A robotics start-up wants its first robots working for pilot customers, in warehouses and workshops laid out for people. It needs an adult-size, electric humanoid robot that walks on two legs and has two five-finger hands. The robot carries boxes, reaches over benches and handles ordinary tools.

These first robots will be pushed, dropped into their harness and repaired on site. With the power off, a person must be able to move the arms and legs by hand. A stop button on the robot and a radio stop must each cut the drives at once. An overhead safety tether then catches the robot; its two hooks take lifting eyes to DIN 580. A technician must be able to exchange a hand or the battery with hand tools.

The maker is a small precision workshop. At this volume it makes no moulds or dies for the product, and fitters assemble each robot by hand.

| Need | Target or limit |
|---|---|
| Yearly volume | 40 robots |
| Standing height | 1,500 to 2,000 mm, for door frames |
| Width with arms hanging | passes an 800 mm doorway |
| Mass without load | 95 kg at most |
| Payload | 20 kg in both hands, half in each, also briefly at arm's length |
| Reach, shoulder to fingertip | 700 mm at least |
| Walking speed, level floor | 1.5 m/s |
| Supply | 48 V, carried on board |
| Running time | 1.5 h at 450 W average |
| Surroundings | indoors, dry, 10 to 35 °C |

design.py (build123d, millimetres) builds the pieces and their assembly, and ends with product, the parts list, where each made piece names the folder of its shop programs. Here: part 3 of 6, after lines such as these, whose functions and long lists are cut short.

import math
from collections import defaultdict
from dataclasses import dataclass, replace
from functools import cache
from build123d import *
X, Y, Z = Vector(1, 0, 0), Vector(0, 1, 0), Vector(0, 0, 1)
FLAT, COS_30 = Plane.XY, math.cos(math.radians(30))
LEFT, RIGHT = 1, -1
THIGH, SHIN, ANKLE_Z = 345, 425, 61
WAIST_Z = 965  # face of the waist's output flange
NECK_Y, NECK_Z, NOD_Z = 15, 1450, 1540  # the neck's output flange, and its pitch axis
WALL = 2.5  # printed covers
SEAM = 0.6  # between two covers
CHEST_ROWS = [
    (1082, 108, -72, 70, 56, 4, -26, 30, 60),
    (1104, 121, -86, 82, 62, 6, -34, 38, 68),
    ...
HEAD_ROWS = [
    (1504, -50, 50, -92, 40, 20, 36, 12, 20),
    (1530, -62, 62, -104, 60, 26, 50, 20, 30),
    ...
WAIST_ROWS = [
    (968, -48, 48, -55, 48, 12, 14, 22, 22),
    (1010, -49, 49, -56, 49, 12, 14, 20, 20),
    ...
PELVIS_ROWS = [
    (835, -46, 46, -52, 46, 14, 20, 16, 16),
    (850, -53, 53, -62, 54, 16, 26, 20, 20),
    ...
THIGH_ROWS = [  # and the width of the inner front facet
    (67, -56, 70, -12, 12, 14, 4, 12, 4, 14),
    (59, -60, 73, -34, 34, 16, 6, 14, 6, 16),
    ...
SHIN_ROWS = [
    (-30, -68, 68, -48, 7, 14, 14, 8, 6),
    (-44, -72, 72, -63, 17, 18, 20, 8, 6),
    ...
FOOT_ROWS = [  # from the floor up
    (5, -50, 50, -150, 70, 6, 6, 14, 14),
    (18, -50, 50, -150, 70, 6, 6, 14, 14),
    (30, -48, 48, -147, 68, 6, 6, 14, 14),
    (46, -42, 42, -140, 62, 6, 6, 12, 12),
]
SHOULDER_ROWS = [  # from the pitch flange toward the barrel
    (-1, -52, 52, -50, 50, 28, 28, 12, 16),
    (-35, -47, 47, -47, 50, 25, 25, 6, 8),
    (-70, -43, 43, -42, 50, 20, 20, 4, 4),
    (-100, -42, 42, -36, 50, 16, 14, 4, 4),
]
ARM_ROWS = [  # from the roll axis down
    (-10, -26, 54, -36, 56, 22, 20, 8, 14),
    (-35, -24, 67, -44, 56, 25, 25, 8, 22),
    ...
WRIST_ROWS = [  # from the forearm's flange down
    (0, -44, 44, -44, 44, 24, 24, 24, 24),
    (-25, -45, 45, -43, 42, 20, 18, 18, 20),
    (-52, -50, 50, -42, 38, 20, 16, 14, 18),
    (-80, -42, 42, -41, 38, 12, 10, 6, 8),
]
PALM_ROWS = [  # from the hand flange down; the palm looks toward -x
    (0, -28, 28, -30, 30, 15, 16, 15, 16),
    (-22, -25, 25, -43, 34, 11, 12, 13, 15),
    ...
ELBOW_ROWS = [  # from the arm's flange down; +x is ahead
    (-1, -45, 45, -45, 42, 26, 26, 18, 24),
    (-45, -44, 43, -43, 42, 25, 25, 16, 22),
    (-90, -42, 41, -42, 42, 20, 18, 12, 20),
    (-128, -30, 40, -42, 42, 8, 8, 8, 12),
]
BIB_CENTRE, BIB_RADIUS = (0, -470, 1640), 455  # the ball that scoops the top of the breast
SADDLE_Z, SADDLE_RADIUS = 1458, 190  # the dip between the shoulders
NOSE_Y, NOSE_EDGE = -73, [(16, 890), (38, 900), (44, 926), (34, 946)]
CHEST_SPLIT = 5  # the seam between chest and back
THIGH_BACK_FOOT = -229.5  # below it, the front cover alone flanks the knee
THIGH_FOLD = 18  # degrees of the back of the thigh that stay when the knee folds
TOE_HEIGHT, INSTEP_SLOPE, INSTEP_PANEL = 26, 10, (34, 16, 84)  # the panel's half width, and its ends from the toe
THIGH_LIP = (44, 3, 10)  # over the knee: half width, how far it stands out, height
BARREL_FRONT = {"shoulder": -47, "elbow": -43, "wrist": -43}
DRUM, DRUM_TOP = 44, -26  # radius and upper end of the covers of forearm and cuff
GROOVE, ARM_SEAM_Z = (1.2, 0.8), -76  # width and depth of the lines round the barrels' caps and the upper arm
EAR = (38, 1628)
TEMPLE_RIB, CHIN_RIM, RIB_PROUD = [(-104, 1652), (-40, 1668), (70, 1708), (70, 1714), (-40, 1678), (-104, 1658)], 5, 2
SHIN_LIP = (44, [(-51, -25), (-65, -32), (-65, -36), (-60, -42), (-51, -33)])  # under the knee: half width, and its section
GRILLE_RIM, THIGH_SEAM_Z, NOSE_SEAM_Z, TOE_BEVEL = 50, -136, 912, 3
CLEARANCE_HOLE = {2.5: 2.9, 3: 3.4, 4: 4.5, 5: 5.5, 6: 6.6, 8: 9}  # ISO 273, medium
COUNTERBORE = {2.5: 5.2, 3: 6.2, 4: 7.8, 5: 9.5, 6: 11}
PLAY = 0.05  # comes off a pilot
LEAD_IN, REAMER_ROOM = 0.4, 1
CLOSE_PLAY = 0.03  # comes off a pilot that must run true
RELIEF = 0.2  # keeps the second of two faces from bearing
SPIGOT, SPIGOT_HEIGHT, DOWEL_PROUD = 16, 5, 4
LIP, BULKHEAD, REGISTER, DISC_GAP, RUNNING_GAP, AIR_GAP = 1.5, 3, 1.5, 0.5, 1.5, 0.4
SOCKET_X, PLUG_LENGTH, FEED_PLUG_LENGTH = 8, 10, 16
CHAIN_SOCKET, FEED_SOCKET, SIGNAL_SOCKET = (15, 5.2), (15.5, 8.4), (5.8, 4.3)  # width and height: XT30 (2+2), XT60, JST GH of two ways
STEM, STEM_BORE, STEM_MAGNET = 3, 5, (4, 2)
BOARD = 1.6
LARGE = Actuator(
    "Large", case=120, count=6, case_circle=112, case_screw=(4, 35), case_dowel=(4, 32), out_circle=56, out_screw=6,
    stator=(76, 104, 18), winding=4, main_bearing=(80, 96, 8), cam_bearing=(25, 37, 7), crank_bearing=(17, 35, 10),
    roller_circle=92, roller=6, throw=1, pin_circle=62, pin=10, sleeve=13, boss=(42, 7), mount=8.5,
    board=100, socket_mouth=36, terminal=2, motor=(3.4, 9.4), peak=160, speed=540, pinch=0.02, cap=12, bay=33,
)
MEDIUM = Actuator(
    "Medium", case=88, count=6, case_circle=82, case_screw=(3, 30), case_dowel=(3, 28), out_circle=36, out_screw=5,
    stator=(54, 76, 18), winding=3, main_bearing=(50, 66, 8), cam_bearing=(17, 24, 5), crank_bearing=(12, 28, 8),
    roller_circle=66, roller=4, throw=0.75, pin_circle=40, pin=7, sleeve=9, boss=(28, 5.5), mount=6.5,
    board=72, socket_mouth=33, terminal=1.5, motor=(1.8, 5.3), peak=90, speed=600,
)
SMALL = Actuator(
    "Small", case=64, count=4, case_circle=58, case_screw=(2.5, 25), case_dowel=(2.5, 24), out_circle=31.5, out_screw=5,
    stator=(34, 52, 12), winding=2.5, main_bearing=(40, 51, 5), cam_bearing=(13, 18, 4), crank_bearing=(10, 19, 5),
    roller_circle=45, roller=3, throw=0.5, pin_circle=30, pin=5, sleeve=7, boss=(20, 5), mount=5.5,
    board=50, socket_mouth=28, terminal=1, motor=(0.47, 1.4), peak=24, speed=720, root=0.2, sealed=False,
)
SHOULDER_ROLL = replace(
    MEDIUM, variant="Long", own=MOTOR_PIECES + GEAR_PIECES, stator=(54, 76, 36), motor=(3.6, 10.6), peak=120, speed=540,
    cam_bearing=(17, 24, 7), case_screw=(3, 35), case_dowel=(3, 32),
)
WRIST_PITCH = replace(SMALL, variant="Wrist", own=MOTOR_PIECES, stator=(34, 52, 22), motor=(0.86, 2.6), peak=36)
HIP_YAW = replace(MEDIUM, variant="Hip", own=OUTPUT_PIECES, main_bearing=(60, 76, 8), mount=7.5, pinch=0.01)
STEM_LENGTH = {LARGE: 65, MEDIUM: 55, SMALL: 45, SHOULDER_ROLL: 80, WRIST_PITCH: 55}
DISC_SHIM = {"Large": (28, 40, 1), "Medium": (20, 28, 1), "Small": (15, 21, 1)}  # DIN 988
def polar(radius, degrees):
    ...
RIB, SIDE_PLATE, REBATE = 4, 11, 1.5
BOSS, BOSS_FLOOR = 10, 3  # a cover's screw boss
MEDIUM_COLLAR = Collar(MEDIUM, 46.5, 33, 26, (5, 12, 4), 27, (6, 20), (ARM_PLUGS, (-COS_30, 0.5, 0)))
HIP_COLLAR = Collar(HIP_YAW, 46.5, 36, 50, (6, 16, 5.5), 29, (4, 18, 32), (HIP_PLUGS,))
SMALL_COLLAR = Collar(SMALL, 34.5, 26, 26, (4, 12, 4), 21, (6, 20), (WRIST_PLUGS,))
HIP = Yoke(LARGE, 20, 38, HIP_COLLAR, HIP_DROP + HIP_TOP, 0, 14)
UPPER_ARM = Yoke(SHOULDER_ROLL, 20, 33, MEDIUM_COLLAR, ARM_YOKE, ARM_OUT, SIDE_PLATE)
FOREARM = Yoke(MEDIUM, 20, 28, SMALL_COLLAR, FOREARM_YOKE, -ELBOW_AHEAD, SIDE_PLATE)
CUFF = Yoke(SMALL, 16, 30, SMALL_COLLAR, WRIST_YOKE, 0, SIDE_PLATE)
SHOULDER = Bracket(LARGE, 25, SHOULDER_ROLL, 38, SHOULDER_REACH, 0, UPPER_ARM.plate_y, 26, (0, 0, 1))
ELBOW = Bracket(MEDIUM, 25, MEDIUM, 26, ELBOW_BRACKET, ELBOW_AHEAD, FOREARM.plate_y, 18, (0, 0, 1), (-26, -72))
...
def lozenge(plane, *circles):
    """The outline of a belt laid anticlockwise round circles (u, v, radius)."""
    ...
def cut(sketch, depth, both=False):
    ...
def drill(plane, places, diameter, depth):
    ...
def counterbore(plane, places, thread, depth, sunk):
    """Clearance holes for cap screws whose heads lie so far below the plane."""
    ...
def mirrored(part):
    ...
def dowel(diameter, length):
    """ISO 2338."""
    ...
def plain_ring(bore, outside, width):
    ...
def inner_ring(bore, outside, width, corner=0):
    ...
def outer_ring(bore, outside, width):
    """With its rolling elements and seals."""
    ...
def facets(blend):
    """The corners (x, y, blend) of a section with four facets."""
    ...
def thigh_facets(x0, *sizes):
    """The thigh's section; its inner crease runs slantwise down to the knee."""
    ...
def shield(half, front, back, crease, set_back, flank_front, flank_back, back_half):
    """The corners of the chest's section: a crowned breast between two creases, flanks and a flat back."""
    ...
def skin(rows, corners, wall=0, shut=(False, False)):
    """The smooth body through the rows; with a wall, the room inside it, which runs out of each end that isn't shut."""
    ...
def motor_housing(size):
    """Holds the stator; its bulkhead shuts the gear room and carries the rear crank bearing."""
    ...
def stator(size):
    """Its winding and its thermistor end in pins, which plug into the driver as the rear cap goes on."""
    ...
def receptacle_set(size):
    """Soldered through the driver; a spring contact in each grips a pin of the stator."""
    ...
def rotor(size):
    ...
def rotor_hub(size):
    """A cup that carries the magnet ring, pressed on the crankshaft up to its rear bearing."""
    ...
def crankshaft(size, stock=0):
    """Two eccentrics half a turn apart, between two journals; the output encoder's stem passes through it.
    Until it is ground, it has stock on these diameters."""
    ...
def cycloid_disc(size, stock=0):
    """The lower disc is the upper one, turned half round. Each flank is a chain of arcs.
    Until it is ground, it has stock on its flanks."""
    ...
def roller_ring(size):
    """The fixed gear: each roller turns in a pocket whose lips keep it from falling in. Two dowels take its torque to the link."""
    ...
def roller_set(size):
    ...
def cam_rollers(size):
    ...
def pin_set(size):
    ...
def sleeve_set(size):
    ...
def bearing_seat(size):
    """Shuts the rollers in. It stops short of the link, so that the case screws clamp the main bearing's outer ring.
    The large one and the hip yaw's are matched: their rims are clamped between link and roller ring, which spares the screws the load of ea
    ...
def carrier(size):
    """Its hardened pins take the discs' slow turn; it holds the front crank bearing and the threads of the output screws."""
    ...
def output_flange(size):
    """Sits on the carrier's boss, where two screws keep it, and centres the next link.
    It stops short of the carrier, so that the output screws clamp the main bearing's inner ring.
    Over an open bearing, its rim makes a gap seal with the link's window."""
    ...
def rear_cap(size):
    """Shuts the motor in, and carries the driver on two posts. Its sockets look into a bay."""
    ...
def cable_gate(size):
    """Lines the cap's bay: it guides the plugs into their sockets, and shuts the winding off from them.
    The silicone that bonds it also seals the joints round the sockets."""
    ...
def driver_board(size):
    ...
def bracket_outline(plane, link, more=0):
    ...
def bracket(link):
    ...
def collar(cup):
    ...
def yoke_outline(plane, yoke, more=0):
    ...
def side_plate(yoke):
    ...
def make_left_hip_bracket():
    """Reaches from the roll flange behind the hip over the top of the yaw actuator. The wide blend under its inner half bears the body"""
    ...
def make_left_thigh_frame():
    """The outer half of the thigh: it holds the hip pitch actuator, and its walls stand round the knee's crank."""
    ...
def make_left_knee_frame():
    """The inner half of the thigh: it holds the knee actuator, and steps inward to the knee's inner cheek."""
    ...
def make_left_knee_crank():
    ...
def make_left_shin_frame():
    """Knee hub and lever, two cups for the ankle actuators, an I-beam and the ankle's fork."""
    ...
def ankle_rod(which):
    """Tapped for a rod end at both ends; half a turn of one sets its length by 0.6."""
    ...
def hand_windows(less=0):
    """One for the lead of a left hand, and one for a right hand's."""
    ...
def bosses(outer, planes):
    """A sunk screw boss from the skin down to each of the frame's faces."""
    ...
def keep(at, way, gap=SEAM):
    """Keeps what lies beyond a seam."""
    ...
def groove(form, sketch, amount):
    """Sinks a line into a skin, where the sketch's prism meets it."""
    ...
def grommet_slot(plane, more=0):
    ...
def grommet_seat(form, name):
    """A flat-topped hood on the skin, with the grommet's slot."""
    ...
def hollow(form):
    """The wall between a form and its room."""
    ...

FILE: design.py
@cache
def chest_form(wall):
    with BuildPart() as form:
        add(skin(CHEST_ROWS, shield, wall, (True, True)))
        with Locations(Location(BIB_CENTRE, (0, 90, 180))):
            Sphere(BIB_RADIUS + wall, mode=Mode.SUBTRACT)
        cut(discs(front_plane(0), 2 * (SADDLE_RADIUS + wall), [(0, SADDLE_Z + SADDLE_RADIUS)]), 200, both=True)
    return form.part


@cache
def chest_wall():
    """With the openings for neck, lifting eyes, arms and waist, and a vent under each arm."""
    with BuildPart() as shell:
        add(hollow(chest_form))
        cut(lozenge(level(NECK_Z - 30), (-26, -40, 27), (26, -40, 27), (0, NECK_Y - 7, 51)), 80)  # the chin nods into it
        cut(oblong(level(SKIRT_Z + 14), -84, 84, -76, 74, 16), -60)
        cut(oblong(level(SKIRT_Z + 2), -76, 76, -100, 100), -60)
        for way in (LEFT, RIGHT):
            cut(oblong(level(NECK_Z), way * EYE_X - 19, way * EYE_X + 19, -12, 12, 6), 60)
            at, out = SHOULDER_SEAT.origin, SHOULDER_WAY
            armhole = Plane((way * at.X, 0, at.Z), x_dir=Y * way, z_dir=(way * out.X, 0, out.Z))
            cut(lozenge(armhole.offset(-26), (0, 0, 73), (0, 26, 58)), 140)
            cut(outline(side_plane(way * 120), [(-52, 1246), (0, 1232), (52, 1246), (52, 1240), (0, 1225), (-52, 1240)], 2), 60 * way)
        cut(discs(Plane(NAPE_PORT, z_dir=Z), NAPE_PORT_BORE), PORT_DEPTH, both=True)
    return shell.part


def make_chest_shell():
    with BuildPart() as part:
        add(chest_wall())
        keep((0, CHEST_SPLIT, 0), -Y)
        keep((0, 0, SKIRT_Z), Z)
        bosses(chest_form(0), CHEST_SPOTS)
        for plane in CHEST_INSERTS:
            add(extrude(discs(plane, BOSS), amount=-90, mode=Mode.PRIVATE) & chest_form(WALL / 2))
            drill(plane, [(0, 0)], 4, -6)
    return part.part


def make_back_shell():
    with BuildPart() as part:
        add(chest_wall())
        keep((0, CHEST_SPLIT, 0), Y)
        keep((0, 0, SKIRT_Z), Z, 0)
        bosses(chest_form(0), BACK_SPOTS)
        for at, bore in WELLS.values():
            well = Plane(at, z_dir=Y)
            add(extrude(discs(well.offset(-BOSS_FLOOR), bore + 2 * WALL), amount=40, mode=Mode.PRIVATE) & chest_form(0))
            drill(well, [(0, 0)], bore, 40)
            drill(well, [(0, 0)], PANEL_THREAD + 0.3, -BOSS_FLOOR)
        for k in range(-3, 4):  # the computer's air
            cut(lozenge(front_plane(100), (-40, COMPUTER_Z + 11 * k, 2.5), (40, COMPUTER_Z + 11 * k, 2.5)), -50)
    return part.part


@cache
def make_left_chest_skirt():
    """Printed apart and bonded to the back shell, which fills the printer"""
    with BuildPart() as part:
        add(chest_wall())
        keep((0, 0, SKIRT_Z), -Z, 0)
        keep((0, 0, 0), X)
    return part.part


@cache
def waist_form(wall):
    return skin(WAIST_ROWS, facets(10), wall)


def waist_cover(way, planes):
    with BuildPart() as part:
        add(hollow(waist_form))
        keep((0, CHEST_SPLIT, 0), way)
        bosses(waist_form(0), planes)
    return part.part


@cache
def pelvis_form(wall):
    with BuildPart() as form:
        add(skin(PELVIS_ROWS, facets(10), wall, (True, False)))
        keep((0, NOSE_Y, 0), Y, 2 * wall)
    return form.part


def make_pelvis_nose():
    """A solid bumper, bonded to the flat on the pelvis cover."""
    with BuildPart() as part:
        add(skin(PELVIS_ROWS, facets(10)))
        keep((0, NOSE_Y, 0), -Y, 0)
        extrude(outline(front_plane(NOSE_Y), [*NOSE_EDGE, *((-x, z) for x, z in reversed(NOSE_EDGE))], 5), amount=20, mode=Mode.INTERSECT)
        groove(lambda wall: skin(PELVIS_ROWS, facets(10), wall), oblong(level(NOSE_SEAM_Z), -50, 50, -100, NOSE_Y), GROOVE[0])
    return part.part


def make_pelvis_cover():
    with BuildPart() as part:
        add(hollow(pelvis_form))
        cut(oblong(front_plane(40), -TAIL_HALF - 9, TAIL_HALF + 9, TAIL_FOOT - 20, WAIST_Z + 20, 6), -60)
        bosses(pelvis_form(0), PELVIS_SPOTS)
    return part.part


def make_waist_fairlead():
    """Keeps the feeds close behind the waist, and lets them slide. It straddles the pelvis's tail, and butts on the hip plate"""
    (half, deep), bar, end = FAIRLEAD_EYE, FAIRLEAD_BAR, HIP_FLANGE_Y + RUNNING_GAP - FAIRLEAD_SPOTS[0].origin.Y - RELIEF

    def eye(more):
        return lozenge(level(FAIRLEAD_HIGH), *((way * (half - deep / 2), 0, deep / 2 + more) for way in (1, -1)))

    with BuildPart() as part:
        extrude(eye(bar), amount=bar / 2, both=True)
        cut(eye(0), bar / 2, both=True)
        fillet(part.edges().filter_by(Plane.XY), bar / 2 - 0.5)
        for way in (LEFT, RIGHT):
            extrude(oblong(front_plane(0), way * FAIRLEAD_GAP / 2, way * (FAIRLEAD_GAP / 2 + BOSS_FLOOR), 0, FAIRLEAD_HIGH + 2, 1.2), amount=end, both=True)
            cheek = [(TAIL_HALF + RELIEF, 0), (TAIL_HALF + RELIEF, -4), (TAIL_HALF + 1, -5), (TAIL_HALF + BOSS_FLOOR, -5), (TAIL_HALF + BOSS_FLOOR, 0)]
            extrude(outline(front_plane(end), [(way * x, z) for x, z in cheek]), amount=end)
        extrude(oblong(FLAT, -TAIL_HALF - BOSS_FLOOR, TAIL_HALF + BOSS_FLOOR, -end, end), amount=BOSS_FLOOR)
        drill(FLAT, [(0, 0)], CLEARANCE_HOLE[3], BOSS_FLOOR)
    return part.part


@cache
def head_form(wall):
    return skin(HEAD_ROWS, facets(18), wall, (False, True))


@cache
def head_wall():
    """Open under the jaw and at the nape, so that the head nods. A rib rises along each temple, and the chin has a rim."""
    proud, chin = skin(HEAD_ROWS[:-1], facets(18), -RIB_PROUD), HEAD_ROWS[0][0] + 1
    with BuildPart() as shell:
        add(hollow(head_form))
        bands = [extrude(outline(side_plane(way * 54), TEMPLE_RIB), amount=50 * way, mode=Mode.PRIVATE) for way in (LEFT, RIGHT)]
        for band in (*bands, extrude(oblong(level(chin), -70, 70, -120, -62), amount=CHIN_RIM, mode=Mode.PRIVATE)):
            add((band & proud) - head_form(WALL / 2))
        groove(head_form, oblong(level(BROW_Z), -100, 100, -140, HEAD_SPLIT), -GROOVE[0])
        cut(outline(side_plane(0), [(-60, 1500), (0, 1514), (50, 1520), (100, 1545), (100, 1500)]), 100, both=True)
        cut(oblong(front_plane(NECK_Y), -43, 43, 1480, NOD_Z + 12, 14), -100)
    return shell.part

def make_skull():
    with BuildPart() as part:
        add(head_wall())
        keep((0, HEAD_SPLIT, 0), Y)
        bosses(head_form(0), SKULL_SPOTS)
        for k in range(3):  # vents at the temples
            cut(lozenge(side_plane(0), (14 * k, 1652 + 5 * k, 2.5), (14 * k + 10, 1674 + 5 * k, 2.5)), 100, both=True)
        cut(discs(side_plane(0), 9, [EAR]), 100, both=True)
        drill(front_plane(60), [(0, HEAD_DECK_Z + HEAD_DECK + 13)], 14, -50)  # for the rear camera
    return part.part


def pane_outline(plane, more=0):
    wide, high = (size / 2 + more for size in PANE[:2])
    return oblong(plane, -wide, wide, -high, high, 5 + more)


def make_camera_pane():
    """Flat, tinted cast sheet, flush in the face; the cameras look through it"""
    with BuildPart() as part:
        extrude(pane_outline(FLAT), amount=PANE[2])
    return part.part


def make_face_window():
    with BuildPart() as part:
        add(head_wall())
        keep((0, HEAD_SPLIT, 0), -Y)
        keep((0, 0, BROW_Z), -Z, 0)
        for plane in FACE_SPOTS:
            at = plane.origin
            add(extrude(lozenge(level(at.Z), (at.X, at.Y, 6), (at.X, -130, 7)), amount=-FACE_TAB, mode=Mode.PRIVATE) & head_form(WALL / 2))
            counterbore(plane.offset(FACE_TAB), [(0, 0)], 3, -FACE_TAB, FACE_TAB - BOSS_FLOOR)
        add(extrude(pane_outline(PANE_SEAT, 2), amount=WALL, both=True, mode=Mode.PRIVATE) & head_form(WALL / 2))
        cut(pane_outline(PANE_SEAT, RELIEF), 10)
        cut(pane_outline(PANE_SEAT, -2), -10)
    return part.part


def make_brow_shell():
    with BuildPart() as part:
        add(head_wall())
        keep((0, HEAD_SPLIT, 0), -Y)
        keep((0, 0, BROW_Z), Z, 0)
    return part.part


@cache
def neck_form(wall):
    with BuildPart() as form:
        extrude(discs(level(-1), 82 - 2 * wall), amount=-60)
    return form.part


def neck_sleeve(way):
    with BuildPart() as part:
        add(hollow(neck_form))
        grommet_seat(neck_form, "neck")
        keep((0, 0, 0), way)
        bosses(neck_form(0), [plane for plane in NECK.cover_spots if plane.z_dir == way])
    return part.part


@cache
def thigh_form(wall):
    """Stepped in at the top, for the cable inside and the hip's side plate outside."""
    with BuildPart() as form:
        add(skin(THIGH_ROWS, thigh_facets, wall, (True, False)))
        cut(outline(front_plane(0), [(-22 + wall, 100), (-22 + wall, -54 - wall), (-100, -66 - wall), (-100, 100)], 8 + wall), 100, both=True)
        flush = THIGH_OUT + LARGE.mount - wall
        cut(outline(front_plane(0), [(flush, 100), (flush, -44 - wall), (flush + 40, -110 - wall), (120, 100)]), 100, both=True)
    return form.part


@cache
def thigh_wall():
    with BuildPart() as shell:
        add(hollow(thigh_form))
        cut(lozenge(side_plane(THIGH_OUT - 0.5), (0, 0, 63), (FAN_WALL + 3, -17, 3.5), (FAN_WALL + 3, -70, 3.5), (THIGH_BACK - 3, -70, 4)), LARGE.mount + 1)
        cut(outline(side_plane(0), [(0, -THIGH), (100, -THIGH), (100, 115 - THIGH), (115 * math.tan(math.radians(THIGH_FOLD)), 115 - THIGH)]), 100, both=True)
        cut(oblong(front_plane(0), -40, 40, -THIGH, 100 - THIGH, 12), -60)
        grommet_seat(thigh_form, "thigh")
    return shell.part


@cache
def make_left_thigh_front_cover():
    grille = [(0, 0), *bolt_circle(14, 6), *bolt_circle(28, 12), *bolt_circle(42, 18)]
    with BuildPart() as part:
        add(thigh_wall())
        cut(oblong(side_plane(0), -SEAM / 2, 100, THIGH_BACK_FOOT - SEAM, 100), 100, both=True)
        add(extrude(thigh_plate_outline(front_plane(FAN_WALL), 3), amount=10, mode=Mode.PRIVATE) & thigh_form(WALL / 2))
        cut(thigh_plate_outline(front_plane(FAN_WALL - BOSS_FLOOR + THIGH_PLATE[2]), 0.3), 20)
        drill(front_plane(FAN_WALL), THIGH_PLATE_HOLES, CLEARANCE_HOLE[3], BOSS_FLOOR)
        bosses(thigh_form(0), THIGH_FRONT_SPOTS[2:])
        add(extrude(oblong(side_plane(FENCE_X), -100, THIGH_BLOCK + 3, FENCE_FOOT, FENCE_TOP), amount=WALL, mode=Mode.PRIVATE) & thigh_form(WALL / 2))
        (half, proud, high), (z, _, _, y, *_) = THIGH_LIP, THIGH_ROWS[-1]
        extrude(outline(side_plane(0), [(y + 1, z), (y - proud, z), (y - proud, z + high / 2), (y, z + high)]), amount=half, both=True)
        centres = [(FAN_X - 2, z - 2) for z in GRILLE_ZS]
        groove(thigh_form, discs(front_plane(FAN_WALL), GRILLE_RIM + 2 * GROOVE[0], centres, GRILLE_RIM), 30)
        groove(thigh_form, oblong(level(THIGH_SEAM_Z), -80, -36, -100, 0), GROOVE[0])
        drill(front_plane(FAN_WALL), [(x + u, z + v) for x, z in centres for u, v in grille], 5, 30)
    return part.part


def thigh_plate_outline(plane, more=0):
    wide, high = (size / 2 + more for size in THIGH_PLATE[:2])
    return oblong(plane, FAN_X - wide, FAN_X + wide, THIGH_PLATE_Z - high, THIGH_PLATE_Z + high, 2 + more)


def make_thigh_plate():
    """The bright plate under the cover's upper screws."""
    face = Plane((-FAN_X, FAN_WALL - BOSS_FLOOR, 0), x_dir=X, z_dir=-Y)
    with BuildPart() as part:
        extrude(thigh_plate_outline(face), amount=-THIGH_PLATE[2])
        drill(face, THIGH_PLATE_HOLES, CLEARANCE_HOLE[3], -THIGH_PLATE[2])
    return part.part


@cache
def make_left_thigh_back_cover():
    with BuildPart() as part:
        add(thigh_wall())
        keep((0, 0, 0), Y)
        keep((0, 0, THIGH_BACK_FOOT), Z, 0)
        bosses(thigh_form(0), THIGH_BACK_SPOTS)
    return part.part


def knee_cap(height):
    """Covers an end of the knee's axle. It has the bosses for either leg."""
    holes = sorted({(way * y, z) for y, z in KNEE_CAP_HOLES for way in (1, -1)})
    with BuildPart() as part:
        extrude(discs(FLAT, 56), amount=height)
        fillet(part.edges().sort_by(Axis.Z)[-1], 4)
        drill(FLAT, [(0, 0)], 56 - 2 * WALL, height - WALL)
        extrude(discs(FLAT, BOSS - 1, holes), amount=height)
        counterbore(level(height), holes, 3, -height, height - BOSS_FLOOR)
    return part.part


def make_knee_guide():
    """Its ribs lead the ankle's two cables over the knee's hub, and keep them from the lever and the cheek."""
    half, high, foot = 1.5 * GUIDE_PITCH + 0.8, GUIDE_RADIUS - KNEE_BOSS, KNEE_GUIDE.to_local_coords(GUIDE_SPOTS[0].origin).Y
    with BuildPart() as part:
        with BuildSketch(Plane.XZ, mode=Mode.PRIVATE) as comb:
            add(oblong(FLAT, -half, half, 0, high))
            for x, floor in ((-GUIDE_PITCH, LIP), (0, BOSS_FLOOR), (GUIDE_PITCH, LIP)):
                add(oblong(FLAT, x - 3.2, x + 3.2, floor, high), mode=Mode.SUBTRACT)
        revolve(comb.sketch, Axis((0, 0, -KNEE_BOSS), -X), GUIDE_WRAP)
        extrude(comb.sketch, amount=4 - foot)
        drill(FLAT, [(0, foot)], CLEARANCE_HOLE[3], BOSS_FLOOR)
    return part.part


@cache
def shin_form(wall):
    return skin(SHIN_ROWS, facets(8), wall, (True, False))


def shin_cover(way, planes):
    with BuildPart() as part:
        add(hollow(shin_form))
        cut(oblong(level(-58), -54, 54, -50, 60, 4), 40)  # the knee's rod swings in here
        cut(oblong(front_plane(0), -62, 62, -86, 0, 8), -60)
        extrude(outline(side_plane(0), SHIN_LIP[1]), amount=SHIN_LIP[0], both=True)
        keep((0, ANKLE_DRIVE_Y, 0), way)
        bosses(shin_form(0), planes)
    return part.part


@cache
def foot_form(wall):
    with BuildPart() as form:
        add(skin(FOOT_ROWS, facets(5), wall, (False, True)))
        keep((0, FOOT_ROWS[0][3], TOE_HEIGHT), (0, *polar(1, INSTEP_SLOPE - 90)), 2 * wall)
        keep((0, FOOT_ROWS[0][3], TOE_HEIGHT), (0, 1, -1), 2 * (wall + TOE_BEVEL))
    return form.part


def make_foot_cover():
    with BuildPart() as part:
        add(hollow(foot_form))
        cut(oblong(level(30), -ANKLE_EAR - 3, ANKLE_EAR + 3, -LUG_OUT - 2, ANKLE_LEVER + 10, 2), 30)
        cut(discs(side_plane(0), 58, [(0, ANKLE_Z)]), 60, both=True)
        bosses(foot_form(0), FOOT_SPOTS)
        instep, (half, *ends) = Plane((0, FOOT_ROWS[0][3], TOE_HEIGHT), x_dir=X, z_dir=(0, *polar(1, INSTEP_SLOPE + 90))), INSTEP_PANEL
        cut(oblong(instep, -half, half, *ends, 6), GROOVE[1], both=True)
    return part.part


def barrel(link, front, wall):
    """The drum round a bracket's actuator, with a bevelled cap; the whole cover ends flush with the bracket's back."""
    across, length = link.holds.ring + 1 + 2 * (WALL - wall), link.back - front - wall
    with BuildPart(mode=Mode.PRIVATE) as drum:
        revolve(turned((0, -5), (across, -5), (across, length, 3 - 0.6 * wall), (0, length)))
    add(drum.part.moved(Plane((link.ahead, link.back, -link.length), x_dir=-Z, z_dir=-Y).location))
    keep((0, link.back, 0), -Y, 2 * wall)


@cache
def shoulder_form(wall):
    with BuildPart() as form:
        add(skin(SHOULDER_ROWS, facets(16), wall))
        barrel(SHOULDER, BARREL_FRONT["shoulder"], wall)
    return form.part


@cache
def elbow_form(wall):
    with BuildPart() as form:
        add(skin(ELBOW_ROWS, facets(20), wall))
        barrel(ELBOW, BARREL_FRONT["elbow"], wall)
    return form.part


@cache
def wrist_form(wall):
    with BuildPart() as form:
        add(skin(WRIST_ROWS, facets(8), wall, (True, False)))
        for way in (1, -1):  # the cuff swings up to here
            keep((0, 0, -WRIST.length - 4), (-way * 0.7, 0, 1), 2 * wall)
        barrel(WRIST, BARREL_FRONT["wrist"], wall)
    return form.part


def lead_plane(name, k):
    at, heading = LEAD_SEATS[name][k]
    u, v = polar(1, heading)
    return Plane(at, x_dir=(u, 0, v), z_dir=Y)


def lead_seat(form, plane):
    """Two jaws inside a skin. The lead snaps in between them, and is gripped."""
    long, wide, reach, mouth = LEAD_SEAT
    add(extrude(oblong(plane.offset(reach), -long / 2, long / 2, -wide / 2, wide / 2), amount=-PORT_DEPTH, mode=Mode.PRIVATE) & form(WALL / 2))
    cut(discs(Plane(plane.origin, z_dir=plane.x_dir), LEAD_GRIP), long / 2, both=True)
    cut(oblong(plane, -long / 2, long / 2, -mouth / 2, mouth / 2), reach)


def bell_mouthed(length):
    """The bore of a guide; its mouths open on the least radius to which a lead may be flexed."""
    bore, (run, rise) = LEAD_WAY / 2, polar(FLEX_RADIUS, 90 - GUIDE_FLARE)
    mouth = bore + FLEX_RADIUS - rise
    with BuildPart(mode=Mode.PRIVATE) as way:
        with BuildSketch(Plane.XZ):
            with BuildLine():
                Polyline((mouth, length), (0, length), (0, 0), (mouth, 0))
                RadiusArc((mouth, 0), (bore, run), FLEX_RADIUS)
                Line((bore, run), (bore, length - run))
                RadiusArc((bore, length - run), (mouth, length), FLEX_RADIUS)
            make_face()
        revolve()
    return way.part


def lipped_port(x, y, ends):
    """A slot with a round lip, over which a lead slides."""

    def slot(plane, radius):
        return lozenge(plane, *((y, z, radius) for z in ends))

    with BuildPart(mode=Mode.PRIVATE) as lip:
        extrude(slot(side_plane(x), LEAD_WAY / 2 + 2 * WALL), amount=WALL, both=True)
        cut(slot(side_plane(x), LEAD_WAY / 2), WALL, both=True)
        fillet(lip.faces().filter_by(Axis.X).filter_by(lambda face: face.inner_wires()).edges(), WALL - 0.5)
    cut(slot(side_plane(x), LEAD_WAY / 2 + WALL), 2 * WALL, both=True)
    add(lip.part)


def barrel_slot(link, start, end):
    """The lead to the next yoke swings in this slot, between the barrel's cap and the drive."""
    reach = link.holds.ring
    rim = [(link.ahead + u, v - link.length) for u, v in ((0, 0), *(polar(reach, start + (end - start) * k / 2) for k in range(3)))]
    cut(outline(front_plane(LEAD_Y), rim), LEAD_WAY / 2, both=True)


def bracket_cover(link, form, name):
    """Slides over the bracket from the side of the motor."""
    with BuildPart() as part:
        add(hollow(form))
        cut(bracket_outline(front_plane(0), link, 0.3), -60)
        bosses(form(0), link.cover_spots)
        if link is SHOULDER:
            grommet_seat(form, name)
        else:
            barrel_slot(link, *BARREL_SLOTS[name])
        if link is WRIST:  # the forearm's loop rolls on this lid, and comes down through its window
            drill(FLAT, [(0, 0)], 2 * (link.half + 0.3), -2 * WALL)
            cut(oblong(FLAT, *LID_WINDOW), -2 * WALL)
        cap = link.holds.ring - 4
        cut(discs(front_plane(BARREL_FRONT[name]), cap, [(link.ahead, -link.length)], cap - 2 * GROOVE[0]), -GROOVE[1])
        for k in range(len(LEAD_SEATS.get(name, ()))):
            lead_seat(form, lead_plane(name, k))
        if link is ELBOW:  # the cable snaps into its guide, and slides there
            (x, y), (top, foot) = CABLE_GUIDE, CABLE_GUIDE_Z
            add(extrude(oblong(level(top), x - 6, x + 20, y - 6, y + 6, 3), amount=foot - top, mode=Mode.PRIVATE) - form(WALL / 2))
            add(bell_mouthed(top - foot).moved(Pos(x, y, foot)), mode=Mode.SUBTRACT)
            cut(oblong(level(top), x - 2, x + 2, y - 7, y), foot - top)
            lipped_port(*ELBOW_PORT)
            across, at, end = ELBOW_POST
            add(extrude(discs(front_plane(end), across, [at], across - 2 * WALL), amount=90, mode=Mode.PRIVATE) & form(WALL / 2))
    return part.part


@cache
def arm_form(wall):
    swing = Plane(FLAT.origin, x_dir=(-math.sin(math.radians(50)), 0, -math.cos(math.radians(50))), z_dir=-Y)
    with BuildPart() as form:
        add(skin(ARM_ROWS, facets(20), wall))
        cut(discs(swing, 103 + 2 * wall), 70, both=True)
        cut(outline(swing, [(0, -60), (140, -60), (140, 57 + wall), (0, 41 + wall)]), 70, both=True)  # room for the shoulder's cone
    return form.part


def drum_form(yoke, saddle, wall):
    """The drum round a yoke's actuator, from its collar up to the barrel that it swings about. A lead rolls between collar and drum."""
    edge, back = yoke.collar.half + 3, yoke.plate_y + SIDE_PLATE - 8
    with BuildPart() as form:
        section = (yoke.aside, 0, DRUM - wall), (yoke.aside + edge, back, 6 - wall), (yoke.aside - edge, back, 6 - wall)
        extrude(lozenge(level(DRUM_TOP), *section), amount=yoke.seat_z - yoke.collar.holds.mount - DRUM_TOP)
        cut(discs(front_plane(0), saddle), 70, both=True)
    return form.part


@cache
def forearm_form(wall):
    with BuildPart() as form:
        add(drum_form(FOREARM, 103, wall))
        keep((0, 0, -40), (-1, 0, -1), 0)  # the upper arm folds down to here
    return form.part


@cache
def cuff_form(wall):
    return drum_form(CUFF, 79, wall)


def yoke_cover(yoke, form, name):
    """Slides over the actuator; the side plate lies in its back."""
    with BuildPart() as part:
        add(hollow(form))
        back, half = front_plane(yoke.plate_y - 0.3), yoke.collar.half + 0.3
        cut(yoke_outline(back, yoke, 0.3), -20)
        if yoke is not UPPER_ARM:  # a drum comes from below, along the plate
            cut(oblong(back, yoke.aside - half, yoke.aside + half, -yoke.length, 0), -20)
        bosses(form(0), yoke.cover_spots)
        if yoke is UPPER_ARM:
            grommet_seat(form, name)
            groove(form, discs(level(ARM_SEAM_Z), 300), GROOVE[0])
        else:
            for spot in yoke.cover_spots:  # a screw's head lies in a notch that is open to the back
                (x, y, z), head = spot.offset(BOSS_FLOOR).origin, COUNTERBORE[3] / 2
                cut(oblong(side_plane(x), y, y + BOSS, z - head, z + head), BOSS * spot.z_dir.X)
    return part.part


def make_wrist_cap():
    """Lies over the screws of the wrist's pitch flange."""
    with BuildPart() as part:
        revolve(turned((0, -5), (SPIGOT - 0.3, -5, LEAD_IN), (SPIGOT - 0.3, 0), (50, 0), (50, 5, 2.5), (22, 5), (20, 4), (0, 4)))
        counterbore(level(5), WRIST_CAP_HOLES, 3, -5, 5 - BOSS_FLOOR)
    return part.part


def make_elbow_cap():
    """Lies over the screws of the elbow's flange."""
    with BuildPart() as part:
        extrude(lozenge(FLAT, (0, 0, FOREARM.hub - 1), (0, ELBOW_CAP_TAIL, 15)), amount=5)
        chamfer(part.edges().group_by(Axis.Z)[-1], 2.5)
        revolve(turned((0, -5), (SPIGOT - 0.3, -5, LEAD_IN), (SPIGOT - 0.3, 0), (0, 0)))
        counterbore(level(5), [(0, ELBOW_CAP_TAIL)], 3, -5, 5 - BOSS_FLOOR)
    return part.part


# ---------------------------------------------------------------- hand
THUMB_SERVO = Plane(THUMB_ROOT, x_dir=-X, z_dir=Y)
HAND_INLET = CONVERTER_SEAT.from_local_coords((-CONVERTER_HALF, HAND_LEAD_Y, CHAIN_SOCKET[1] / 2))
HAND_BEND_PLANE = Plane(Pos(HAND_INLET - X * PLUG_LENGTH) * Rot(90 - HAND_BEND_TILT, 0, 0) * Pos(0, HAND_BEND))


@cache
def palm_form(wall):
    return skin(PALM_ROWS, facets(10), wall, (False, True))


def servo_beds():
    """For each servo in the palm: x of the face that it lies on, and y and z of its screws."""
    x, y, z = THUMB_ROOT
    fingers = [(-SERVO_NOSE, [(u, v + along) for along in SERVO_HOLES]) for u, v in KNUCKLES.values()]
    return [*fingers, (x - SERVO_NOSE, [(y + along, z) for along in SERVO_HOLES])]


@cache
def palm_wall():
    x, y, z = THUMB_ROOT
    with BuildPart() as shell:
        add(hollow(palm_form))
        cut(oblong(level(z - SERVO_HALF + 0.5), -40, x + 13, -60, y + 13, 6), -THUMB_DROP - 7)
        for u, v in KNUCKLES.values():
            cut(oblong(level(v), -SERVO_NOSE, SERVO_NOSE + FINGER_GAP, u - SERVO_HALF - FINGER_GAP, u + SERVO_HALF + FINGER_GAP), SERVO_LENGTH)
    return shell.part


@cache
def make_left_palm():
    with BuildPart() as part:
        add(palm_wall())
        cut(oblong(level(-PALM_CUFF), PALM_SPLIT, 40, -60, 60), -120)
        extrude(discs(FLAT, PALM_PILOT, bore=46), amount=-PALM_FOOT)
        extrude(discs(FLAT, PALM_PEG, [(0, PALM_PEG_Y)]), amount=PALM_PEG)
        drill(FLAT, HAND_SCREWS, CLEARANCE_HOLE[3], -PALM_FOOT)
        fingers = [y for y, _ in KNUCKLES.values()]
        for a, b, rib in zip(fingers, fingers[1:], (SHORT_RIB, LONG_RIB, FULL_RIB)):
            add(extrude(outline(front_plane((a + b) / 2), rib), amount=PALM_RIB / 2, both=True, mode=Mode.PRIVATE) & palm_form(WALL / 2))
        for x, holes in servo_beds():
            add(extrude(lozenge(side_plane(x), *((*p, SERVO_HALF - 0.5) for p in holes)), amount=-30, mode=Mode.PRIVATE) & palm_form(WALL / 2))
            counterbore(side_plane(x - 30), holes, 2.5, 30, 30 - WALL)
        x, y, _ = THUMB_ROOT
        add(extrude(lozenge(level(THUMB_LUG_FOOT), (x, y, 7), (-30, y, 7)), amount=THUMB_LUG, mode=Mode.PRIVATE) & palm_form(WALL / 2))
        drill(level(THUMB_LUG_FOOT), [(x, y)], FINGER_PIN[0] + FINGER_GAP, THUMB_LUG)
        for plane in HAND_BACK_SPOTS:
            add(extrude(discs(plane, BOSS - 1), amount=-40, mode=Mode.PRIVATE) & palm_form(WALL / 2))
            drill(plane, [(0, 0)], 4, -6)
        for x, y in CONVERTER_SCREWS:
            add(extrude(lozenge(CONVERTER_SEAT, (x, y, 4.5), (x, 3 * y, 4.5)), amount=-PALM_CUFF - CONVERTER_SEAT.origin.Z, mode=Mode.PRIVATE) & palm_form(WALL / 2))
        drill(CONVERTER_SEAT, CONVERTER_SCREWS, 4, -6)
        drill(CONVERTER_SEAT, CONVERTER_SCREWS, 8, PALM_CUFF)
        for nose in hand_windows(NOSE_PLAY):
            extrude(nose, amount=SIDE_PLATE - NOSE_PLAY)
        hood = extrude(discs(HAND_BEND_PLANE, 2 * HAND_BEND + LEAD_SEAT[1] - 1), amount=LEAD_SEAT[1] / 2, both=True, mode=Mode.PRIVATE)
        add(hood & extrude(oblong(FLAT, -PALM_PILOT / 2, PALM_ROWS[0][1] + WALL, -30, 30), amount=-PALM_CUFF, mode=Mode.PRIVATE))
        drill(level(-PALM_FOOT), HAND_SCREWS, COUNTERBORE[3], -PALM_CUFF)
        cut(discs(HAND_BEND_PLANE, 2 * HAND_BEND + CHAIN), LEAD_GRIP / 2, both=True)  # the lead is plugged in at the open cuff, and pressed in here
    return part.part


@cache
def make_left_hand_back():
    with BuildPart() as part:
        add(palm_wall())
        keep((PALM_SPLIT, 0, 0), X)
        keep((0, 0, -PALM_CUFF), -Z)
        bosses(palm_form(0), HAND_BACK_SPOTS)
    return part.part


def horn(plane, more=0):
    return lozenge(plane, (0, 0, HORN_ROOT + more), (0, -HORN, HORN_TIP + more))


def finger_blank(part, root, tip, length, edge):
    """A tapering finger bone with round ends and blended edges."""
    extrude(lozenge(front_plane(SERVO_HALF), (0, 0, root), (0, -length, tip)), amount=SERVO_HALF - FINGER_SIDE)
    fillet([e for face in part.faces().filter_by(Plane.XZ) for e in face.edges()], edge)


def servo_cheek():
    """Leaves one cheek beside the servo's nose. The bone slides on the horn as a handle on its tang, and one screw keeps it."""
    cut(outline(front_plane(-SERVO_HALF - FINGER_GAP), [(-12, 12), (12, 12), (12, -SERVO_NOSE - 1), (-12, -SERVO_NOSE - 1)]), -20)
    cut(horn(front_plane(HORN_FACE), RELIEF), -HORN_SHEET - FINGER_GAP)
    cut(oblong(front_plane(HORN_FACE), -HORN_ROOT - FINGER_GAP, HORN_ROOT + FINGER_GAP, 0, 12), -HORN_SHEET)
    drill(front_plane(0), [(0, 0)], CLEARANCE_HOLE[2.5], 20)


def make_finger_phalanx():
    with BuildPart() as part:
        finger_blank(part, 8.5, 7.5, PHALANX, 2.5)
        servo_cheek()
        for y, way in zip(FINGER_TONGUE, (1, -1)):
            cut(oblong(front_plane(y), -12, 12, -PHALANX - 12, 9.5 - PHALANX), 10 * way)
        drill(front_plane(SERVO_HALF), [(0, -PHALANX)], FINGER_PIN[0] + FINGER_GAP, 20)
    return part.part


def make_fingertip():
    """One cheek of its fork is the lever, which is bonded into its side."""
    with BuildPart() as part:
        finger_blank(part, *FINGERTIP, 2.5)
        cut(oblong(front_plane(FINGER_TONGUE[0] - FINGER_GAP), -12, 12, -9, 12), -20)
        cut(oblong(front_plane(SERVO_HALF), -12, 12, -TIP_LEVER - FINGER_GAP, 12), TIP_LEVER_SHEET)
        drill(front_plane(SERVO_HALF), [(0, 0)], FINGER_PIN[0] + 2 * PLAY, 20)
    return part.part


def make_fingertip_lever():
    """Takes the link's pull. It has the link's hole for either hand."""
    face, (root, tip, length) = front_plane(SERVO_HALF), FINGERTIP
    with BuildPart() as part:
        extrude(lozenge(face, (0, 0, root), (0, -length, tip)), amount=TIP_LEVER_SHEET)
        cut(oblong(face, -12, 12, -2 * length, -TIP_LEVER), TIP_LEVER_SHEET)
        drill(face, [(0, 0)], FINGER_PIN[0] + 2 * PLAY, TIP_LEVER_SHEET)
        drill(face, [LINK_EYE, (-LINK_EYE[0], LINK_EYE[1])], LINK_PIN, TIP_LEVER_SHEET)
    return part.part


def make_thumb_tip():
    with BuildPart() as part:
        finger_blank(part, *THUMB_TIP, 2.5)
        servo_cheek()
    return part.part


def make_thumb_base():
    """Swings between the horn of the palm's thumb servo and a pin below, and sleeves the servo that bends the thumb."""
    top, foot, end = -SERVO_HALF - FINGER_GAP, -THUMB_DROP - THUMB_HALF, THUMB_HALF - THUMB_BASE
    with BuildPart() as part:
        extrude(discs(level(top), 20), amount=foot - top)
        extrude(horn(level(top), 4), amount=-THUMB_HALF)
        extrude(oblong(front_plane(0), -10, 10, foot, THUMB_HALF - THUMB_DROP, 5), amount=-end)
        room = oblong(front_plane(end), -SERVO_HALF - FINGER_GAP, SERVO_HALF + FINGER_GAP, -THUMB_DROP - SERVO_NOSE, SERVO_NOSE + FINGER_GAP - THUMB_DROP)
        cut(room, THUMB_BASE + end - SERVO_LENGTH)
        cut(horn(level(top), RELIEF), -HORN_SHEET)
        counterbore(level(foot), [(0, 0)], 2.5, -foot, HORN_FACE - WALL - foot)
        drill(level(foot), [(0, 0)], FINGER_PIN[0] + FINGER_GAP, FINGER_PIN[1] - THUMB_LUG)
        counterbore(level(foot), [(0, along - THUMB_BASE) for along in SERVO_HOLES], 2.5, THUMB_HALF, 1)
        drill(front_plane(end), [(0, -THUMB_DROP)], 4, -THUMB_BASE - 2)  # for the servo's lead
    return part.part


def make_finger_link():
    """Crosses the phalanx, so that the tip curls as the finger bends."""
    with BuildPart() as part:
        extrude(lozenge(FLAT, (0, 0, 2.8), (0, FINGER_LINK, 2.8)), amount=LINK_SHEET)
        drill(FLAT, [(0, 0), (0, FINGER_LINK)], LINK_PIN + RELIEF, LINK_SHEET)
    return part.part


def make_finger_pad():
    """Gives a fingertip or the thumb its grip"""
    wide, long, thick = FINGER_PAD
    with BuildPart() as part:
        extrude(oblong(FLAT, -wide / 2, wide / 2, 0, long, 3), amount=thick)
    return part.part


# ---------------------------------------------------------------- bought units
def make_finger_servo():
    with BuildPart() as part:
        extrude(discs(front_plane(0), 2 * SERVO_NOSE), amount=SERVO_HALF, both=True)
        extrude(oblong(front_plane(0), -SERVO_NOSE, SERVO_NOSE, 0, SERVO_LENGTH), amount=SERVO_HALF, both=True)
        drill(front_plane(1), [(0, 0)], SERVO_SHAFT + PLAY, 10)
        drill(front_plane(SERVO_HALF), [LINK_ANCHOR, (-LINK_ANCHOR[0], LINK_ANCHOR[1])], LINK_PIN, 5)
        for way in (1, -1):
            drill(side_plane(way * SERVO_NOSE), [(0, z) for z in SERVO_HOLES], 2.5, -4.5 * way)
    return part.part


def make_finger_servo_shaft():
    with BuildPart() as part:
        extrude(discs(front_plane(HORN_FACE), SERVO_SHAFT), amount=HORN_FACE - 0.9)
        extrude(horn(front_plane(HORN_FACE)), amount=-HORN_SHEET)
        drill(front_plane(HORN_FACE), [(0, 0)], 2.5, -6)
    return part.part


def make_link_pin():
    """ISO 8746, 2.5 x 5."""
    with BuildPart() as part:
        revolve(turned((0, -5), (LINK_PIN, -5, 0.3), (LINK_PIN, 0), (4.4, 0), (4.4, 1.5, 1.1), (0, 1.5)))
    return part.part


def tapped_dowel(diameter, length, thread, depth):
    """ISO 8735; a screw in its thread draws it out."""
    with BuildPart() as part:
        revolve(turned((0, -length), (diameter, -length, 1), (diameter, 0, LEAD_IN), (thread, 0), (thread, -depth), (0, -depth)))
    return part.part


def make_ankle_bush():
    bore, outside, length = ANKLE_BUSH
    with BuildPart() as part:
        revolve(turned((bore + PLAY, -0.95), (18, -0.95), (18, 0), (outside, 0), (outside, length, 0.3), (bore + PLAY, length)))
    return part.part


def rod_end(ball):
    """With the eye and the shank of ISO 12240-4, series E, size 8. The eye lies across x, and the shank points down."""
    with BuildPart() as part:
        extrude(discs(side_plane(0), 24), amount=3, both=True)
        revolve(turned((0, -10), (5.5, -10), (8, -15), (8, -ROD_END_LENGTH, 0.8), (0, -ROD_END_LENGTH)))
        Sphere(ball / 2 + CLOSE_PLAY, rotation=(0, 90, 0), mode=Mode.SUBTRACT)
    return part.part


def rod_end_ball(ball, face, width):
    with BuildPart() as part:
        Sphere(ball / 2)
        Cylinder(face / 2, width)
        Cylinder(ball, width, mode=Mode.INTERSECT)
        Cylinder(4 + PLAY, ball, mode=Mode.SUBTRACT)
    return part.part


def make_lifting_eye():
    """DIN 580, M8."""
    with BuildPart() as part:
        revolve(turned((0, -13), (8, -13, 1), (8, 0), (20, 0), (20, 6, 2), (0, 6)))
        with Locations((0, 0, 19)):
            Torus(14, 4, rotation=(90, 0, 0))
    return part.part


def make_fan():
    """40 x 40 x 10, with holes 32 apart."""
    with BuildPart() as part:
        extrude(oblong(FLAT, -20, 20, -20, 20, 3), amount=10)
        cut(discs(FLAT, 38, bore=18), 10)
        with PolarLocations(14, 7):
            Box(11.5, 1, 8, rotation=(35, 0, 0), align=(Align.CENTER, Align.MIN, Align.MIN))
        drill(FLAT, [(u, v) for u in (-16, 16) for v in (-16, 16)], CLEARANCE_HOLE[3], 10)
    return part.part


def make_battery():
    """It slides in over the shelf from the front, up to its four ears."""
    (wide, deep, high), floor, face = BATTERY, SHELF_Z + SHELF, front_plane(-TORSO_HALF - TORSO_PLATE)
    with BuildPart() as part:
        extrude(oblong(FLAT, -wide / 2, wide / 2, TORSO_HALF - 1 - deep, TORSO_HALF - 1, 5), amount=high)
        for x, z in BATTERY_SCREWS:
            extrude(lozenge(face, (x / 2, z - floor, 8), (x, z - floor, 8)), amount=BATTERY_EAR)
            drill(face, [(x, z - floor)], CLEARANCE_HOLE[5], BATTERY_EAR)
    return part.part


def make_cable_clip():
    """Its screw lies at the origin, and its cable along x."""
    with BuildPart() as part:
        extrude(oblong(FLAT, -5, 5, -CLIP_REACH, 4), amount=CLIP_FOOT)
        extrude(discs(side_plane(0), 7.8, [(-CLIP_REACH, CLIP_RISE)]), amount=5, both=True)
        cut(discs(side_plane(0), 6, [(-CLIP_REACH, CLIP_RISE)]), 5, both=True)
        drill(FLAT, [(0, 0)], CLEARANCE_HOLE[3], 2)
    return part.part

def make_cable_grommet():
    with BuildPart() as part:
        extrude(grommet_slot(FLAT, 2), amount=GROMMET_HEAD)
        extrude(grommet_slot(FLAT), amount=-WALL)
        extrude(grommet_slot(level(-WALL), GROMMET_BARB), amount=-GROMMET_HEAD)
        chamfer(part.edges().group_by(Axis.Z)[0], 1)
        cut(discs(FLAT, 6, [(-SOCKET_X, 0), (SOCKET_X, 0)]), 2 * WALL, both=True)
    return part.part


def make_angled_plug():
    """From the mouth of its socket outward; it fits the bay of a small drive."""
    (wide, _), (long, high) = CHAIN_SOCKET, ANGLED_PLUG
    with BuildPart() as part:
        extrude(oblong(FLAT, -wide / 2, wide / 2, -long, 0), amount=-high)
        fillet(part.edges().filter_by(Axis.Z).group_by(Axis.Y)[0], 3)
    return part.part


def flanged_unit(wide, long, high, holes, thread, foot):
    """A cased unit on a foot plate with screw holes."""
    reach = [max(size / 2, *(abs(p[k]) + 1.3 * thread for p in holes)) for k, size in enumerate((wide, long))]
    with BuildPart() as part:
        extrude(oblong(FLAT, -reach[0], reach[0], -reach[1], reach[1], 3), amount=foot)
        extrude(oblong(FLAT, -wide / 2, wide / 2, -long / 2, long / 2, 3), amount=high)
        drill(FLAT, holes, CLEARANCE_HOLE[thread], foot)
    return part.part


def make_hand_converter():
    with BuildPart() as part:
        extrude(oblong(FLAT, -CONVERTER_HALF, CONVERTER_HALF, -CONVERTER_HALF, CONVERTER_HALF, 2), amount=8)
        extrude(lozenge(FLAT, *((*at, 3.5) for at in CONVERTER_SCREWS)), amount=2)
        drill(FLAT, CONVERTER_SCREWS, CLEARANCE_HOLE[3], 2)
    return part.part


def make_computer():
    with BuildPart() as part:
        add(flanged_unit(*COMPUTER, [(x, z - COMPUTER_Z) for x, z in COMPUTER_SCREWS], 4, 6))
        for k in range(-6, 7):
            cut(oblong(level(COMPUTER[2]), 8 * k - 2.5, 8 * k + 2.5, -60, 60), -10)
        drill(level(COMPUTER[2]), [(0, 0)], 62, -10)
    return part.part


def camera(wide, lenses, holes):
    """It looks toward -y."""
    with BuildPart() as part:
        extrude(oblong(front_plane(0), -wide / 2, wide / 2, 0, 26, 4), amount=10, both=True)
        extrude(discs(front_plane(-10), 13, [(x, 13) for x in lenses]), amount=6)
        drill(FLAT, [(x, 0) for x, _ in holes], 3, 5)
    return part.part


def make_stop_button():
    with BuildPart() as part:
        revolve(turned((0, -24), (15, -24), (15, -12), (PANEL_THREAD, -12), (PANEL_THREAD, 0), (22, 0), (22, 8), (30, 10), (30, 18, 3), (0, 18)))
    return part.part


def make_main_switch():
    with BuildPart() as part:
        revolve(turned((0, -22), (14, -22), (14, -12), (PANEL_THREAD, -12), (PANEL_THREAD, 0), (19, 0), (19, 2, 1), (12, 2), (12, 3, 0.5), (0, 3)))
    return part.part


def make_charge_socket():
    """GX16; its contacts lie sunk in its insulator."""
    with BuildPart() as part:
        revolve(turned((0, -20), (12, -20), (12, -12), (PANEL_THREAD, -12), (PANEL_THREAD, 0), (19, 0), (19, 1.5), (15.5, 1.5), (15.5, 7, 0.5), (12.5, 7), (12.5, 3), (0, 3)))
        drill(level(3), bolt_circle(7, 3), 1.8, -6)
    return part.part


def make_stop_button_nut():
    with BuildPart() as part:
        extrude(outline(FLAT, bolt_circle(22, 6)), amount=4)
        drill(FLAT, [(0, 0)], PANEL_THREAD, 4)
    return part.part


def make_threaded_insert():
    with BuildPart() as part:
        extrude(discs(FLAT, 4, bore=3), amount=-4)
    return part.part


def outlet_turn(name):
    """By how much a socket on the power board's edge is turned from looking down."""
    x, y = POWER_OUTLETS[name]
    return math.copysign(90, x) if abs(x) == POWER_BOARD[0] / 2 else 180 * (y > 0)


def behind_outlet(name, aside, inward):
    """A place on the power board, from the mouth of a socket."""
    turn = outlet_turn(name)
    return tuple(sum(parts) for parts in zip(POWER_OUTLETS[name], polar(aside, turn), polar(inward, 90 + turn)))


def make_power_board():
    with BuildPart() as part:
        extrude(oblong(FLAT, -POWER_BOARD[0] / 2, POWER_BOARD[0] / 2, -POWER_BOARD[1] / 2, POWER_BOARD[1] / 2), amount=BOARD)
        drill(FLAT, POWER_BOARD_HOLES, 3.2, BOARD)
        drill(FLAT, [behind_outlet(name, *FUSE_PEG_AT) for name in POWER_OUTLETS if name != "neck"], FUSE_PEG, BOARD)
    return part.part


# ---------------------------------------------------------------- the pieces that share a form, size by size and hand by hand
def make_large_motor_housing():
    return motor_housing(LARGE)


def make_large_rotor_hub():
    return rotor_hub(LARGE)


def make_large_crankshaft():
    return crankshaft(LARGE)


def make_large_stator():
    return stator(LARGE)


def make_large_rotor():
    return rotor(LARGE)


def make_large_encoder_stem():
    return dowel(STEM, STEM_LENGTH[LARGE])


def make_large_bearing_seat():
    return bearing_seat(LARGE)


def make_large_output_flange():
    return output_flange(LARGE)


def make_large_carrier():
    return carrier(LARGE)


def make_large_main_bearing_inner_ring():
    return inner_ring(*LARGE.main_bearing, LARGE.root + PLAY)


def make_large_main_bearing_outer_ring():
    return outer_ring(*LARGE.main_bearing)


def make_large_rear_cap():
    return rear_cap(LARGE)


def make_large_cable_gate():
    return cable_gate(LARGE)


def make_large_receptacle_set():
    return receptacle_set(LARGE)


def make_large_roller_ring():
    return roller_ring(LARGE)


def make_large_cycloid_disc():
    return cycloid_disc(LARGE)


def make_large_roller_set():
    return roller_set(LARGE)


def make_large_cam_rollers():
    return cam_rollers(LARGE)


def make_large_pin_set():
    return pin_set(LARGE)


def make_large_sleeve_set():
    return sleeve_set(LARGE)


def make_large_case_dowel():
    return dowel(*LARGE.case_dowel)


def make_large_disc_shim():
    return plain_ring(*DISC_SHIM[LARGE.name])


def make_large_crank_bearing_inner_ring():
    return inner_ring(*LARGE.crank_bearing)


def make_large_crank_bearing_outer_ring():
    return outer_ring(*LARGE.crank_bearing)


def make_medium_motor_housing():
    return motor_housing(MEDIUM)


def make_medium_rotor_hub():
    return rotor_hub(MEDIUM)


def make_medium_crankshaft():
    return crankshaft(MEDIUM)


def make_medium_stator():
    return stator(MEDIUM)


def make_medium_rotor():
    return rotor(MEDIUM)


def make_medium_encoder_stem():
    return dowel(STEM, STEM_LENGTH[MEDIUM])


def make_medium_bearing_seat():
    return bearing_seat(MEDIUM)


def make_medium_output_flange():
    return output_flange(MEDIUM)


def make_medium_carrier():
    return carrier(MEDIUM)


def make_medium_main_bearing_inner_ring():
    return inner_ring(*MEDIUM.main_bearing, MEDIUM.root + PLAY)


def make_medium_main_bearing_outer_ring():
    return outer_ring(*MEDIUM.main_bearing)


def make_medium_rear_cap():
    return rear_cap(MEDIUM)


def make_medium_cable_gate():
    return cable_gate(MEDIUM)


def make_medium_receptacle_set():
    return receptacle_set(MEDIUM)


def make_medium_roller_ring():
    return roller_ring(MEDIUM)


def make_medium_cycloid_disc():
    return cycloid_disc(MEDIUM)


def make_medium_roller_set():
    return roller_set(MEDIUM)


def make_medium_cam_rollers():
    return cam_rollers(MEDIUM)


def make_medium_pin_set():
    return pin_set(MEDIUM)


def make_medium_sleeve_set():
    return sleeve_set(MEDIUM)


def make_medium_case_dowel():
    return dowel(*MEDIUM.case_dowel)


def make_medium_disc_shim():
    return plain_ring(*DISC_SHIM[MEDIUM.name])


def make_medium_crank_bearing_inner_ring():
    return inner_ring(*MEDIUM.crank_bearing)


def make_medium_crank_bearing_outer_ring():
    return outer_ring(*MEDIUM.crank_bearing)


def make_small_motor_housing():
    return motor_housing(SMALL)


def make_small_rotor_hub():
    return rotor_hub(SMALL)


def make_small_crankshaft():
    return crankshaft(SMALL)


def make_small_stator():
    return stator(SMALL)


def make_small_rotor():
    return rotor(SMALL)


def make_small_encoder_stem():
    return dowel(STEM, STEM_LENGTH[SMALL])


def make_small_bearing_seat():
    return bearing_seat(SMALL)


def make_small_output_flange():
    return output_flange(SMALL)


def make_small_carrier():
    return carrier(SMALL)


def make_small_main_bearing_inner_ring():
    return inner_ring(*SMALL.main_bearing, SMALL.root + PLAY)


def make_small_main_bearing_outer_ring():
    return outer_ring(*SMALL.main_bearing)


def make_small_rear_cap():
    return rear_cap(SMALL)


def make_small_cable_gate():
    return cable_gate(SMALL)


def make_small_receptacle_set():
    return receptacle_set(SMALL)


def make_small_roller_ring():
    return roller_ring(SMALL)


def make_small_cycloid_disc():
    return cycloid_disc(SMALL)


def make_small_roller_set():
    return roller_set(SMALL)


def make_small_cam_rollers():
    return cam_rollers(SMALL)


def make_small_pin_set():
    return pin_set(SMALL)


def make_small_sleeve_set():
    return sleeve_set(SMALL)


def make_small_case_dowel():
    return dowel(*SMALL.case_dowel)


def make_small_disc_shim():
    return plain_ring(*DISC_SHIM[SMALL.name])


def make_small_crank_bearing_inner_ring():
    return inner_ring(*SMALL.crank_bearing)


def make_small_crank_bearing_outer_ring():
    return outer_ring(*SMALL.crank_bearing)


def make_long_motor_housing():
    return motor_housing(SHOULDER_ROLL)


def make_long_rotor_hub():
    return rotor_hub(SHOULDER_ROLL)


def make_long_crankshaft():
    return crankshaft(SHOULDER_ROLL)


def make_long_stator():
    return stator(SHOULDER_ROLL)


def make_long_rotor():
    return rotor(SHOULDER_ROLL)


def make_long_encoder_stem():
    return dowel(STEM, STEM_LENGTH[SHOULDER_ROLL])


def make_long_roller_ring():
    return roller_ring(SHOULDER_ROLL)


def make_long_cycloid_disc():
    return cycloid_disc(SHOULDER_ROLL)


def make_long_roller_set():
    return roller_set(SHOULDER_ROLL)


def make_long_cam_rollers():
    return cam_rollers(SHOULDER_ROLL)


def make_long_pin_set():
    return pin_set(SHOULDER_ROLL)


def make_long_sleeve_set():
    return sleeve_set(SHOULDER_ROLL)


def make_long_case_dowel():
    return dowel(*SHOULDER_ROLL.case_dowel)


def make_wrist_motor_housing():
    return motor_housing(WRIST_PITCH)


def make_wrist_rotor_hub():
    return rotor_hub(WRIST_PITCH)


def make_wrist_crankshaft():
    return crankshaft(WRIST_PITCH)


def make_wrist_stator():
    return stator(WRIST_PITCH)


def make_wrist_rotor():
    return rotor(WRIST_PITCH)


def make_wrist_encoder_stem():
    return dowel(STEM, STEM_LENGTH[WRIST_PITCH])


def make_hip_bearing_seat():
    return bearing_seat(HIP_YAW)


def make_hip_output_flange():
    return output_flange(HIP_YAW)


def make_hip_carrier():
    return carrier(HIP_YAW)


def make_hip_main_bearing_inner_ring():
    return inner_ring(*HIP_YAW.main_bearing, HIP_YAW.root + PLAY)


def make_hip_main_bearing_outer_ring():
    return outer_ring(*HIP_YAW.main_bearing)


def make_large_driver_board():
    return driver_board(LARGE)


def make_driver_board():
    return driver_board(MEDIUM)


def make_small_driver_board():
    return driver_board(SMALL)


def make_right_hip_bracket():
    return mirrored(make_left_hip_bracket())


def make_right_thigh_frame():
    return mirrored(make_left_thigh_frame())


def make_right_knee_frame():
    return mirrored(make_left_knee_frame())


def make_right_knee_crank():
    return mirrored(make_left_knee_crank())


def make_right_shin_frame():
    return mirrored(make_left_shin_frame())


def make_upper_ankle_rod():
    return ankle_rod("upper")


def make_lower_ankle_rod():
    return ankle_rod("lower")


def make_medium_collar():
    return collar(MEDIUM_COLLAR)


def make_hip_collar():
    return collar(HIP_COLLAR)


def make_small_collar():
    return collar(SMALL_COLLAR)


def make_hip_side_plate():
    return side_plate(HIP)


def make_cuff_plate():
    return side_plate(CUFF)


@cache
def make_left_arm_plate():
    return side_plate(UPPER_ARM)


def make_right_arm_plate():
    return mirrored(make_left_arm_plate())


@cache
def make_left_forearm_plate():
    return side_plate(FOREARM)


def make_right_forearm_plate():
    return mirrored(make_left_forearm_plate())


@cache
def make_left_elbow_bracket():
    return bracket(ELBOW)


def make_right_elbow_bracket():
    return mirrored(make_left_elbow_bracket())


def make_shoulder_bracket():
    return bracket(SHOULDER)


def make_wrist_bracket():
    return bracket(WRIST)


def make_neck_bracket():
    return bracket(NECK)


def make_throat_sleeve():
    return neck_sleeve(-X)


def make_nape_sleeve():
    return neck_sleeve(X)


def make_right_chest_skirt():
    return mirrored(make_left_chest_skirt())


def make_belly_cover():
    return waist_cover(-Y, BELLY_SPOTS)


def make_loin_cover():
    return waist_cover(Y, LOIN_SPOTS)


def make_right_thigh_front_cover():
    return mirrored(make_left_thigh_front_cover())


def make_right_thigh_back_cover():
    return mirrored(make_left_thigh_back_cover())
